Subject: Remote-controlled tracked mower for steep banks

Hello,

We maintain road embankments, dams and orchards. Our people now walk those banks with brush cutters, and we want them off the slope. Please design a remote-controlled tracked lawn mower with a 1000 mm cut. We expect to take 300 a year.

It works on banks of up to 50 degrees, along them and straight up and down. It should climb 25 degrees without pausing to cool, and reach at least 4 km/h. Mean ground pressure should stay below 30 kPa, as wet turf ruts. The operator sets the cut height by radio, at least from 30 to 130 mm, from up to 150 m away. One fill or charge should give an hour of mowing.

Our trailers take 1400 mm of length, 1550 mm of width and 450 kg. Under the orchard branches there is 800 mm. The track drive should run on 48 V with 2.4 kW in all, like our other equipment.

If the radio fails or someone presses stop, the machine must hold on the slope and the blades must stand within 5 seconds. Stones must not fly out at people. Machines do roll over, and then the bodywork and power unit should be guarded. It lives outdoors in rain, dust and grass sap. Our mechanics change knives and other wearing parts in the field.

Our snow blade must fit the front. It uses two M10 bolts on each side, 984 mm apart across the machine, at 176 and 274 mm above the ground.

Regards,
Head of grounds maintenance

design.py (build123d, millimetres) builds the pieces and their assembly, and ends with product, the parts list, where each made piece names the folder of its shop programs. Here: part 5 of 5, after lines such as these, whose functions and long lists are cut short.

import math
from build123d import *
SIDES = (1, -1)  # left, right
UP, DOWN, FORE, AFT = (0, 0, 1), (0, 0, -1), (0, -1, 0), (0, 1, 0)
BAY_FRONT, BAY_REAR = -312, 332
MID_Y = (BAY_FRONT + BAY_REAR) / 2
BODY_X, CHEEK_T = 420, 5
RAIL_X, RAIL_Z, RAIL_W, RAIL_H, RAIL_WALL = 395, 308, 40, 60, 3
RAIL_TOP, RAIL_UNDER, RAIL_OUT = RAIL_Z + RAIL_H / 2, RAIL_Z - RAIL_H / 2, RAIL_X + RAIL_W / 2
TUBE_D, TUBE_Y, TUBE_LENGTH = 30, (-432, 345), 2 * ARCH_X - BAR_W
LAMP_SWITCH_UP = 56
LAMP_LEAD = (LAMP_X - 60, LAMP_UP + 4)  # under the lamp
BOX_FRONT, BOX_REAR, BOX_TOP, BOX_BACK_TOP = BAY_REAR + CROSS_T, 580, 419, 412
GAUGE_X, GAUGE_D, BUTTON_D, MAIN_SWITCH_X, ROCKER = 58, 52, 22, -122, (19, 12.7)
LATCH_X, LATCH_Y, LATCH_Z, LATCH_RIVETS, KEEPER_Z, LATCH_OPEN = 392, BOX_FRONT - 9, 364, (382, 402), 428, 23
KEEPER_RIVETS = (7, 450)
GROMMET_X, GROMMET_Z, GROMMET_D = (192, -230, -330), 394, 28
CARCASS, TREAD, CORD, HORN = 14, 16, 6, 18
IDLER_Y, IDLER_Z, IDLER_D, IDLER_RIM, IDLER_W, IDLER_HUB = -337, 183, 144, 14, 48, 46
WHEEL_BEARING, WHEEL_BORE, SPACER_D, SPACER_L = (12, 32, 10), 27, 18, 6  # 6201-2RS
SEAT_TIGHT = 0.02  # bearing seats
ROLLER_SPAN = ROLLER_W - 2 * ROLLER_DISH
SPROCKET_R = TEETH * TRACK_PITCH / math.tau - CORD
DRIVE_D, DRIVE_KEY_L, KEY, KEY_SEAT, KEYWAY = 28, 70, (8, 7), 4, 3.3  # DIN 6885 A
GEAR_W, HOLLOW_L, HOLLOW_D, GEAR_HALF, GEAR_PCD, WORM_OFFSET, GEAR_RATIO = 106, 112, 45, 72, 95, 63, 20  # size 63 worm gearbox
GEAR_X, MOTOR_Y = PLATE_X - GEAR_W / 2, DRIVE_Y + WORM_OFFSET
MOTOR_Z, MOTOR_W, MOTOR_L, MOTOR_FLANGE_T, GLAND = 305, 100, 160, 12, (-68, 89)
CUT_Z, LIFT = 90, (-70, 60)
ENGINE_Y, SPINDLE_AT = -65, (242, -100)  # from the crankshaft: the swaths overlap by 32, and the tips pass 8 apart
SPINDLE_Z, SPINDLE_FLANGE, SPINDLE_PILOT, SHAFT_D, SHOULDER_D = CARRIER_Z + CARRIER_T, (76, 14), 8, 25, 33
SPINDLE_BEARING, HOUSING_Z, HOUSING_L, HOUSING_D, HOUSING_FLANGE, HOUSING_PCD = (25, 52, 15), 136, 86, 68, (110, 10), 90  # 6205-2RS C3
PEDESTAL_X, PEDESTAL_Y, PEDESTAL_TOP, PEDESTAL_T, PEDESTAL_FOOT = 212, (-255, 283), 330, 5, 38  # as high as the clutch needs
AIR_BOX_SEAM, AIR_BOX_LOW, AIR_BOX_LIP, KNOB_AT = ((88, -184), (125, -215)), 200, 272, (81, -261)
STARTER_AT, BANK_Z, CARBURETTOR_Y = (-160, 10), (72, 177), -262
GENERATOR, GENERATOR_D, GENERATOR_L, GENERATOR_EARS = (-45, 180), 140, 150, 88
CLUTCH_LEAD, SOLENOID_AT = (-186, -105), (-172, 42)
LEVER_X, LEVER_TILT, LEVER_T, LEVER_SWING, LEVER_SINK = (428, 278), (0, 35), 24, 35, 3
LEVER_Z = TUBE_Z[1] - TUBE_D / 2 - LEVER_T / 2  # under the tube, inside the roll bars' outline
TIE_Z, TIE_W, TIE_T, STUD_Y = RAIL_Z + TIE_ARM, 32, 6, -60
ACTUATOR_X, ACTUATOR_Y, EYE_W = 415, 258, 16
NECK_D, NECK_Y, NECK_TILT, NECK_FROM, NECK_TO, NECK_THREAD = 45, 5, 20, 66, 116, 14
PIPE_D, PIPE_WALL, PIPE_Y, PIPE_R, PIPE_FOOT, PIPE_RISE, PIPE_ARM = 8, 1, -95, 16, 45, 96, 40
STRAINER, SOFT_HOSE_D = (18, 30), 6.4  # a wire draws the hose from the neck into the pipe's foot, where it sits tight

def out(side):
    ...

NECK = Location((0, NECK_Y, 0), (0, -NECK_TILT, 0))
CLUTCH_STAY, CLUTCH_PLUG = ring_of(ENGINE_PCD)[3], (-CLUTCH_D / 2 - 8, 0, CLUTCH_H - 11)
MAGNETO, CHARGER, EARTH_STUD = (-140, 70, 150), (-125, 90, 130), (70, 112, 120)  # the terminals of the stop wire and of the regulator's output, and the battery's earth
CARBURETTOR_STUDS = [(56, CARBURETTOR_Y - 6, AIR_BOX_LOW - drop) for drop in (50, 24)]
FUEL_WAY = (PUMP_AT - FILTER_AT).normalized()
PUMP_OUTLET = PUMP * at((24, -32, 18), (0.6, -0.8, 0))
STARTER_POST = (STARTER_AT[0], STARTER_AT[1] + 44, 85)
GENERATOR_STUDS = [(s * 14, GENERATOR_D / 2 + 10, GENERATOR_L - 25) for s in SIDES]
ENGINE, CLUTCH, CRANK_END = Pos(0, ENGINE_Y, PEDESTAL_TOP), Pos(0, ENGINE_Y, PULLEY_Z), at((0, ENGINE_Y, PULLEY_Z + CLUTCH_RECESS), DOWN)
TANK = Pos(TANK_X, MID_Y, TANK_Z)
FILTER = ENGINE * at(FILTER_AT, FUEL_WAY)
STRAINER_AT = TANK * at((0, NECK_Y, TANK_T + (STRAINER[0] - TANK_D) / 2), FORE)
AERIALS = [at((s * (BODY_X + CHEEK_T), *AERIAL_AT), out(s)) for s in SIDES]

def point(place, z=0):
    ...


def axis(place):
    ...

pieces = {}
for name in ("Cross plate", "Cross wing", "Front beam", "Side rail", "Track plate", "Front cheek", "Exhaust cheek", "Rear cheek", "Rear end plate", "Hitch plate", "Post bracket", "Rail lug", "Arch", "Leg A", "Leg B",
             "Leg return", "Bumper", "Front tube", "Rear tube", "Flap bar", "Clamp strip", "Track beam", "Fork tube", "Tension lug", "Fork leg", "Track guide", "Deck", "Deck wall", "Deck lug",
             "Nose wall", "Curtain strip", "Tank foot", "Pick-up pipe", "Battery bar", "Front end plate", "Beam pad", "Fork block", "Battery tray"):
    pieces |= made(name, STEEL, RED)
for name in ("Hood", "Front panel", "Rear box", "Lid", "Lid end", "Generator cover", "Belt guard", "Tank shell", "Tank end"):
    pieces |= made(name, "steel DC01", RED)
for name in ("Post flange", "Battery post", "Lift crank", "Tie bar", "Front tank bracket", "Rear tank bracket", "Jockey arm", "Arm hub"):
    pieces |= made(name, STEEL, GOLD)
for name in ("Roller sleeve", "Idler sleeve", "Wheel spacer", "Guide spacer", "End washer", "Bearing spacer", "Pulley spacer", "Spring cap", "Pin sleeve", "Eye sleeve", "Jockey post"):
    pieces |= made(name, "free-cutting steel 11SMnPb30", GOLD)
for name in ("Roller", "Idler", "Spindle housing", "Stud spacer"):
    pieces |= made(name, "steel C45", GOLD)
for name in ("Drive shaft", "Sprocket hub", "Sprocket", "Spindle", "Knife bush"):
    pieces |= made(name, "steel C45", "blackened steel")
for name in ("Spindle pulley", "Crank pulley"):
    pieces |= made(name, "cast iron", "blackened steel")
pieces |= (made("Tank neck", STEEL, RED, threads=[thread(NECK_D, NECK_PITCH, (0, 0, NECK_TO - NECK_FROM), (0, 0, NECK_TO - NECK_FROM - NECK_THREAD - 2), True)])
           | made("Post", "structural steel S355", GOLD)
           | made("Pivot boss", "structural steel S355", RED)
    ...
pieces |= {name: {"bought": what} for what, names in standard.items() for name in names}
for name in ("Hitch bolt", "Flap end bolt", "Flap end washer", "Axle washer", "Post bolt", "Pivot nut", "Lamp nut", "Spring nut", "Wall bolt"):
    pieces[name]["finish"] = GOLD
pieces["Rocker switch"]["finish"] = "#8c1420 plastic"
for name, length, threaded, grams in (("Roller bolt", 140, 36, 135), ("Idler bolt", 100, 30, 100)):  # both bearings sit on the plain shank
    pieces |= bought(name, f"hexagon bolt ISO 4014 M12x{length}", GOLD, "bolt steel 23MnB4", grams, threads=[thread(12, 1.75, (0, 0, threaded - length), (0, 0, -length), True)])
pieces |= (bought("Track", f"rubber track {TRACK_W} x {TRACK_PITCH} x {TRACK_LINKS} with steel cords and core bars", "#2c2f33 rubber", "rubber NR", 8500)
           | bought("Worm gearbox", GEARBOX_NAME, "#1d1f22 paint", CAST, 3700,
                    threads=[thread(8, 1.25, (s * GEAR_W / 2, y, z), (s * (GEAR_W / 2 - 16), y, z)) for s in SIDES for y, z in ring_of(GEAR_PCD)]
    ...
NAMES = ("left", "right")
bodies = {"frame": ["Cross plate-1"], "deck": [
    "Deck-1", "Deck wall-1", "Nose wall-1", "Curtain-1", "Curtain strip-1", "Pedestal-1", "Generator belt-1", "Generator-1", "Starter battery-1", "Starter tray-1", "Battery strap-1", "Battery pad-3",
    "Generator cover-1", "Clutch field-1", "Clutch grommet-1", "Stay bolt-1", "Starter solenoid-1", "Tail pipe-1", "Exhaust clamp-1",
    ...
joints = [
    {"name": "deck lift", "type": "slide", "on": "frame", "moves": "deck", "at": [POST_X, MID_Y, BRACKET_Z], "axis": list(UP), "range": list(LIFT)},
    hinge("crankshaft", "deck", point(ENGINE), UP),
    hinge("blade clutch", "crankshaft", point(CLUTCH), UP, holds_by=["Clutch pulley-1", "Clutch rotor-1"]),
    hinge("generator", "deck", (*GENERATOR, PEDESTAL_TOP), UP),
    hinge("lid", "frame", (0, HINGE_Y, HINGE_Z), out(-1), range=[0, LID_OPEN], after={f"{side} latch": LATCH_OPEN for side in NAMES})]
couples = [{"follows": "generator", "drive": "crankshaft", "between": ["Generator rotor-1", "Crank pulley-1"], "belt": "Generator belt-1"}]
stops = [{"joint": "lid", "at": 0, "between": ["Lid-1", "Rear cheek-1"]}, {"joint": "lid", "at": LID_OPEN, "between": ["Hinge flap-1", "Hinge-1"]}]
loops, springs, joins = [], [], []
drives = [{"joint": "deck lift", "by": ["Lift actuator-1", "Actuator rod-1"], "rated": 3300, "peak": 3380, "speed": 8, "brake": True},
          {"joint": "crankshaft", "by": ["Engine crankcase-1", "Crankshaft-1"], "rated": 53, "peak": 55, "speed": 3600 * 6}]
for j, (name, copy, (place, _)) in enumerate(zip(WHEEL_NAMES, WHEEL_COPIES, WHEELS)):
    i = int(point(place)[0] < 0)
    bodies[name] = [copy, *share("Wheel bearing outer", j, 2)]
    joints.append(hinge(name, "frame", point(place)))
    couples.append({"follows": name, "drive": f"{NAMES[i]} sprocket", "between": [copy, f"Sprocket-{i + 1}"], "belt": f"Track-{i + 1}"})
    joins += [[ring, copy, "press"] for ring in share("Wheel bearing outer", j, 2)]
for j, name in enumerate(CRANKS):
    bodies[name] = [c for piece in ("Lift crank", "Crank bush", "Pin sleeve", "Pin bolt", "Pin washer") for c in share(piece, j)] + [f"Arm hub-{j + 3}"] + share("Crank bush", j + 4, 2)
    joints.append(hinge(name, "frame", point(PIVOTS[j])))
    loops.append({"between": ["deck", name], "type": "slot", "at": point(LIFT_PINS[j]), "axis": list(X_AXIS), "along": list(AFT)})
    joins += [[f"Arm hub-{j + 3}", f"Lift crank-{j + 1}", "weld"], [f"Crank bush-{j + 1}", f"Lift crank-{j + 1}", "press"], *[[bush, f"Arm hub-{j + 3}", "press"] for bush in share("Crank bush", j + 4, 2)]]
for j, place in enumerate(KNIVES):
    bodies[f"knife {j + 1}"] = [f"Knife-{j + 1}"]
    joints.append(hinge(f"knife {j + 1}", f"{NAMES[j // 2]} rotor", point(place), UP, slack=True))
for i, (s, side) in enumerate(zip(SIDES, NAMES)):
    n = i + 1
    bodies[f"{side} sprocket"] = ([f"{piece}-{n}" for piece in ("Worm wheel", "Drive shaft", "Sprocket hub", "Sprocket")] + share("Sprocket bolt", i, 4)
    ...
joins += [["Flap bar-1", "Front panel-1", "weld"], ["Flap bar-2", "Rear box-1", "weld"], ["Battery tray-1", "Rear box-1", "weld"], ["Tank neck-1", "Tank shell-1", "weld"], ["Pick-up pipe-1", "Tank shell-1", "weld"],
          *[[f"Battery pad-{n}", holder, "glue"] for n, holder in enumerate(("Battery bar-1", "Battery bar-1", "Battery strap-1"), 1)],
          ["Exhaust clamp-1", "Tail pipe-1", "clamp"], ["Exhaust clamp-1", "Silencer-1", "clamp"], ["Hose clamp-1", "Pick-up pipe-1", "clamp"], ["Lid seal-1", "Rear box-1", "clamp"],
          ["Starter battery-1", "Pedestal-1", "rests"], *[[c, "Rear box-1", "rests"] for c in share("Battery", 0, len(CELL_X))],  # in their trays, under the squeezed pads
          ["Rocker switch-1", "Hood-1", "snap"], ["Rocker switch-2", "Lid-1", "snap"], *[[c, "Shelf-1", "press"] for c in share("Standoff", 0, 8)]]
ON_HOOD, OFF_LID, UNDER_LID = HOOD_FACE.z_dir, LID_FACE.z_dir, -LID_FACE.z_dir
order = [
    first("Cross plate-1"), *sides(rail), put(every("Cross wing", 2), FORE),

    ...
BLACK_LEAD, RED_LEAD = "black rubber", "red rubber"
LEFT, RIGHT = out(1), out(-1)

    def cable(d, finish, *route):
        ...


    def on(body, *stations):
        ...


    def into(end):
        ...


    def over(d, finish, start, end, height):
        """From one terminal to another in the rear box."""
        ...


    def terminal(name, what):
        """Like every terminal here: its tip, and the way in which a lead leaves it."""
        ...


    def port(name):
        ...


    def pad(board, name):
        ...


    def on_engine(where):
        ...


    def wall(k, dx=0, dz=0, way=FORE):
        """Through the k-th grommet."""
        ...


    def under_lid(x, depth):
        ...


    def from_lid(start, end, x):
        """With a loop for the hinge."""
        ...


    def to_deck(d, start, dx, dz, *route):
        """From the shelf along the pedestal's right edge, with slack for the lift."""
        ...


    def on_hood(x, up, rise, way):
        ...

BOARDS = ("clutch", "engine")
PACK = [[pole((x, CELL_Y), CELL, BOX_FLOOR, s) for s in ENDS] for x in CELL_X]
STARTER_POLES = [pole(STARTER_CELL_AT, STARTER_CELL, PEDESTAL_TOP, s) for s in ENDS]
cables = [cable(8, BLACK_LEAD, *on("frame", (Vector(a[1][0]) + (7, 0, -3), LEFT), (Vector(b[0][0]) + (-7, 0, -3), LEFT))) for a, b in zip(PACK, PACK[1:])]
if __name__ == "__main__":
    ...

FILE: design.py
    cables += [
        # 48 V
        over(8, RED_LEAD, PACK[0][0], terminal("Main fuse", "in"), 462), over(8, RED_LEAD, terminal("Main fuse", "out"), terminal("Contactor", "in"), 400),
        over(8, RED_LEAD, terminal("Contactor", "out"), port("plus"), 474), over(8, BLACK_LEAD, PACK[-1][1], port("minus"), 450),
        over(4, RED_LEAD, terminal("Main fuse", "out"), terminal("Fuse block", "48 V"), 352),
        over(4, RED_LEAD, terminal("Fuse block", "converter"), terminal("Converter", "in"), 500), over(4, BLACK_LEAD, terminal("Converter", "minus"), port("minus"), 350),
        over(4, RED_LEAD, terminal("Contactor", "out"), terminal("Lift controller", "plus"), 460), over(4, BLACK_LEAD, terminal("Lift controller", "minus"), port("minus"), 368),
        from_lid(under_lid(MAIN_SWITCH_X, 17), terminal("Fuse block", "switch"), -170),
        cable(3, BLACK_LEAD, under_lid(MAIN_SWITCH_X, 17), *on("frame", ((-90, 425, 440), LEFT), ((215, 412, 425), (0.8, 0, -0.6)), ((262, 396, 320), (0.3, -0.4, -0.9)), into(terminal("Converter", "enable")))),
        *[from_lid(under_lid(s * GAUGE_X, 36), terminal("Fuse block", f"{side} gauge"), s * GAUGE_X - 60) for s, side in zip(SIDES, NAMES)],
        # 12 V
        cable(6, BLACK_LEAD, *on("frame", terminal("Converter", "out"), ((300, 410, 335), (-0.4, 0.5, 0.8)), ((170, 470, 452), RIGHT), ((-230, 510, 452), RIGHT), into(terminal("Fuse block", "12 V")))),
        from_lid(under_lid(0, 45), terminal("Fuse block", "stop"), -60), over(4, RED_LEAD, terminal("Fuse block", "coil"), terminal("Contactor", "coil"), 385),
        *[over(5, RED_LEAD, terminal("Fuse block", board), pad(board, "supply"), 380) for board in BOARDS],
        over(4, BLACK_LEAD, pad("engine", "load"), terminal("Ignition relay", "coil"), 376),
        to_deck(4, [pad("engine", "load"), ((-290, 376, 385), LEFT)], -7.5, 2, ((-205, 55, 400), (0.7, -0.6, 0.3)), into(terminal("Starter solenoid", "coil"))),
        to_deck(3, [terminal("Ignition relay", "contact"), ((-225, 410, 392), FORE)], -7.5, -2.5, ((-215, 30, 450), (0.3, -0.5, 0.8)), (on_engine(MAGNETO), LEFT)),
        to_deck(5, [pad("clutch", "load")], 8, 0, ((-206, -60, PEDESTAL_TOP + 34), FORE), ((*CLUTCH_LEAD, PEDESTAL_TOP + 3), DOWN), ((*CLUTCH_LEAD, PEDESTAL_TOP - 10), DOWN), (point(CLUTCH * Pos(CLUTCH_PLUG)), LEFT)),
        # Radio
        over(4, BLACK_LEAD, port("radio"), terminal("Receiver", "drive"), 490), over(3, BLACK_LEAD, terminal("Receiver", "lift"), terminal("Lift controller", "radio"), 484),
        *[over(3, BLACK_LEAD, terminal("Receiver", board), pad(board, "radio"), 345) for board in BOARDS],
        cable(2, BLACK_LEAD, *on("frame", terminal("Receiver", "left aerial"), ((-190, 545, 430), LEFT), ((200, 552, 420), LEFT), (point(AERIALS[0], -CHEEK_T), LEFT))),
        cable(2, BLACK_LEAD, *on("frame", terminal("Receiver", "right aerial"), ((-330, 535, 385), (-0.8, 0.6, 0)), (point(AERIALS[1], -CHEEK_T), RIGHT)))]
    for i, (s, side) in enumerate(zip(SIDES, NAMES)):
        # Conduit to the track motor
        inside = ([((300, 428, 392), RIGHT)], [((225, 412, 440), RIGHT), ((-230, 402, 440), RIGHT), ((-305, 396, 412), (-0.7, -0.6, -0.35))])[i]
        outside = ([((250, 300, GROMMET_Z + 4), LEFT)], [])[i]
        cables.append(cable(14, BLACK_LEAD, *on("frame", port(side), *inside, *wall(2 * i, -3.5), *outside, ((s * 402, 294, GROMMET_Z + 4), out(s)), ((s * (GEAR_X - 8), 350, GROMMET_Z), (s * 0.2, 1, 0)),
                                                ((s * GEAR_X, MOTOR_Y + GLAND[0], MOTOR_Z + GLAND[1]), AFT))))
        # The actuator's lead follows the conduit over the deck's rear lug
        over_lug = [((s * 400, 303, 376), (-s * 0.9, 0.2, 0.3)), ((s * 360, 308, 405), (-s * 0.9, -0.1, 0.3))]
        outside = ([((262, 318, 372), (-0.9, 0, 0.3))], [])[i]
        inside = ([((215, 402, 380), (0.8, 0.6, 0))], [((-270, 390, 428), LEFT), ((190, 405, 428), LEFT)])[i]
        cables.append(cable(5, BLACK_LEAD, (f"{side} actuator", (s * (ACTUATOR_X + 8), ACTUATOR_Y - 30, TIE_Z - 45), AFT),
                            *on("frame", *over_lug, *outside, *wall(2 * i, 7.5, 3 * i, AFT), *inside, into(terminal("Lift controller", side)))))
        # Bowden cables of the throttle and the choke
        x, down = LEVER_X[i] - 52, (222, 118)[i]
        cables.append(cable(5, BLACK_LEAD, *on("frame", ((x, TUBE_Y[1] + 8, LEVER_Z), RIGHT), ((x - 90, 330, 578), (-0.3, 0, -0.95)), ((down, 304, 470), DOWN)),
                            *on("deck", ((228 - 12 * i, 250, PEDESTAL_TOP + 22), (0.3 * i, -1, 0)), ((236 - 8 * i, -20, PEDESTAL_TOP + 22), FORE), ((254, -215, 440 + 20 * i), (0, -0.9, 0.4)),
                                ((170, ENGINE_Y + CARBURETTOR_Y - 6, on_engine(CARBURETTOR_STUDS[i])[2]), RIGHT), (on_engine(CARBURETTOR_STUDS[i]), RIGHT))))
        # The generator's leads hang in a loop behind the pedestal, which takes up the lift
        stud = Vector(*GENERATOR, PEDESTAL_TOP) + GENERATOR_STUDS[i]
        cables.append(cable(8, (RED_LEAD, BLACK_LEAD)[i], ("deck", stud, AFT),
                            *on("frame", ((-105, 320, 345 + 14 * i), (-0.9, 0, -0.4)), ((-215, 300, 375 + 14 * i), (-0.7, 0.5, 0.5)), *wall(1, 0, -5 * s, AFT),
                                *([((-270, 400, 400), (-0.7, 0.7, 0)), into(terminal("Main fuse", "out"))] if s > 0 else [((-170, 400, 440), LEFT), ((95, 392, 450), (0.9, -0.3, -0.2)), into(PACK[-1][1])]))))
        # From the light switch to each lamp
        cables.append(cable(4, BLACK_LEAD, *on("frame", on_hood(s * 3, LAMP_SWITCH_UP, -17, -ON_HOOD), on_hood(s * 60, LAMP_SWITCH_UP + 8, -34, out(s)), on_hood(s * 330, LAMP_LEAD[1], -30, out(s)),
                                               on_hood(s * LAMP_LEAD[0], LAMP_LEAD[1], -6, ON_HOOD), on_hood(s * LAMP_LEAD[0], LAMP_LEAD[1], 4, ON_HOOD))))
        # The lid's stay, of coated wire rope, is taut at its stop and spares the hinges
        x = s * LATCH_X
        cables.append(cable(3, BLACK_LEAD, ("lid", (x, BOX_FRONT + 4, KEEPER_RIVETS[1]), AFT),
                            *on("frame", ((x, 495, 462), AFT), ((x, 529, 432), DOWN), ((x, 495, LATCH_RIVETS[1]), FORE), ((x, BOX_FRONT + 5, LATCH_RIVETS[1]), FORE))))
    cables += [
        # To the light switch along the right rail, away from the exhaust
        cable(4, BLACK_LEAD, *on("frame", terminal("Fuse block", "lamps"), ((-350, 430, 392), FORE), *wall(2, 7.5, -3), ((-380, 312, 372), (-0.6, -0.5, -0.6)),
                                 ((10 - RAIL_X, 225, RAIL_TOP + 5), FORE), ((10 - RAIL_X, BAY_FRONT - 20, RAIL_TOP + 6), FORE), ((-380, -470, 480), (0.6, -0.4, 0.7)),
                                 on_hood(-60, LAMP_SWITCH_UP - 4, -44, LEFT), on_hood(0, LAMP_SWITCH_UP, -17, ON_HOOD))),
        # Starter
        cable(8, RED_LEAD, *on("deck", STARTER_POLES[0], ((55, 104, 508), RIGHT), ((-115, 84, 430), (-0.8, -0.3, -0.5)), into(terminal("Starter solenoid", "battery")))),
        cable(8, RED_LEAD, *on("deck", terminal("Starter solenoid", "starter"), (on_engine(STARTER_POST), FORE))),
        cable(8, BLACK_LEAD, *on("deck", STARTER_POLES[1], ((135, 92, 498), (-0.6, -0.7, -0.3)), ((92, 78, 455), (-0.7, -0.5, -0.5)), (on_engine(EARTH_STUD), FORE))),
        cable(5, RED_LEAD, *on("deck", (on_engine(CHARGER), RIGHT), into(terminal("Starter solenoid", "battery")))),
        # Fuel hoses: strainer, pick-up pipe, filter, pump, carburettor; the second crosses above the tie bars and hangs in a loop for the lift
        cable(SOFT_HOSE_D, BLACK_LEAD, *on("frame", (point(STRAINER_AT, STRAINER[1] / 2), FORE), (point(TANK * Pos(0, PIPE_Y - 90, -30)), (0, -0.3, 1)), (point(TANK * Pos(0, PIPE_Y - 35, 0)), AFT),
                                           (point(TANK * Pos(0, PIPE_Y, PIPE_FOOT)), UP), (point(TANK * Pos(0, PIPE_Y, PIPE_RISE - PIPE_R)), UP))),
        cable(11, BLACK_LEAD, *on("frame", (point(TANK * Pos(PIPE_ARM, PIPE_Y, PIPE_RISE)), LEFT), ((-380, -45, 505), (0.9, 0.2, -0.4)), ((-300, -55, 420), (0.1, -0.6, -0.8))), ("deck", point(FILTER, -34), FUEL_WAY)),
        cable(8, BLACK_LEAD, *on("deck", (point(ENGINE * PUMP_OUTLET), axis(PUMP_OUTLET)), (on_engine((-105, -255, 172)), (0.8, -0.3, -0.5)), (on_engine((-42, CARBURETTOR_Y, AIR_BOX_LOW - 40)), LEFT)))]

    def seats(bearing, half, tight, limits):
        """Both bearing seats of a hub."""
        return {"features": [{"at": [0, (bearing[1] - tight) / 2, s * (half - bearing[2] / 2)], "size": limits} for s in SIDES]}

    N7, H7 = (SEAT_TIGHT, [-0.014, 0.008]), (-SEAT_TIGHT, [-0.02, 0.01])
    tolerances = {"Roller": seats(WHEEL_BEARING, ROLLER_SPAN / 2, *N7), "Idler": seats(WHEEL_BEARING, IDLER_W / 2, *N7), "Spindle housing": seats(SPINDLE_BEARING, HOUSING_L / 2, *H7),
                  "Spindle": {"features": [{"at": [0, SHAFT_D / 2, HOUSING_Z + HOUSING_L / 2 - SPINDLE_Z], "size": [0, 0.015]}]},  # a light press in the inner rings
                  "Drive shaft": {"features": [{"at": [0, DRIVE_D / 2 - 0.005, HOLLOW_L / 2], "size": [-0.011, 0.01]}]}}  # h7

    RUN = 900
    REV = -360  # the engine turns clockwise, seen from above
    TURN = math.degrees(RUN / (SPROCKET_R + CORD))
    product = {
        "name": "Remote-controlled tracked lawn mower",
        "yearly": 300,
        "pieces": pieces, "bodies": bodies, "joins": joins, "joints": joints, "stops": stops, "loops": loops, "couples": couples, "springs": springs, "drives": drives,
        "rolls": {"along": list(FORE), "wheels": []},
        "tools": [{"on": "Deck-1", "at": [0, MID_Y, CUT_Z], "payload_kg": 0}],  # it carries no load
        "cables": cables, "order": order,
        "show": [{"light": True, "move": {"deck lift": LIFT[1]}, "seconds": 1}, {"move": {"deck lift": LIFT[0], "crankshaft": 2 * REV}, "seconds": 1.5},
                 {"move": {"roll": RUN, "left sprocket": TURN, "right sprocket": TURN, "crankshaft": 8 * REV}, "seconds": 3, "steady": True}, {"move": {"deck lift": 0, "crankshaft": 9 * REV}, "seconds": 1}],
        "tolerances": tolerances,
        "spec": {"size": [1380, 1300, None], "grams": 372000, "volts": 48, "watts": 2400,
                 "flows": [{"of": "petrol", "bar": 0, "in": point(TANK * NECK, NECK_TO - 5), "out": point(TANK * Pos(PIPE_ARM - 2, PIPE_Y, PIPE_RISE)), "bore": 5}]},
    }
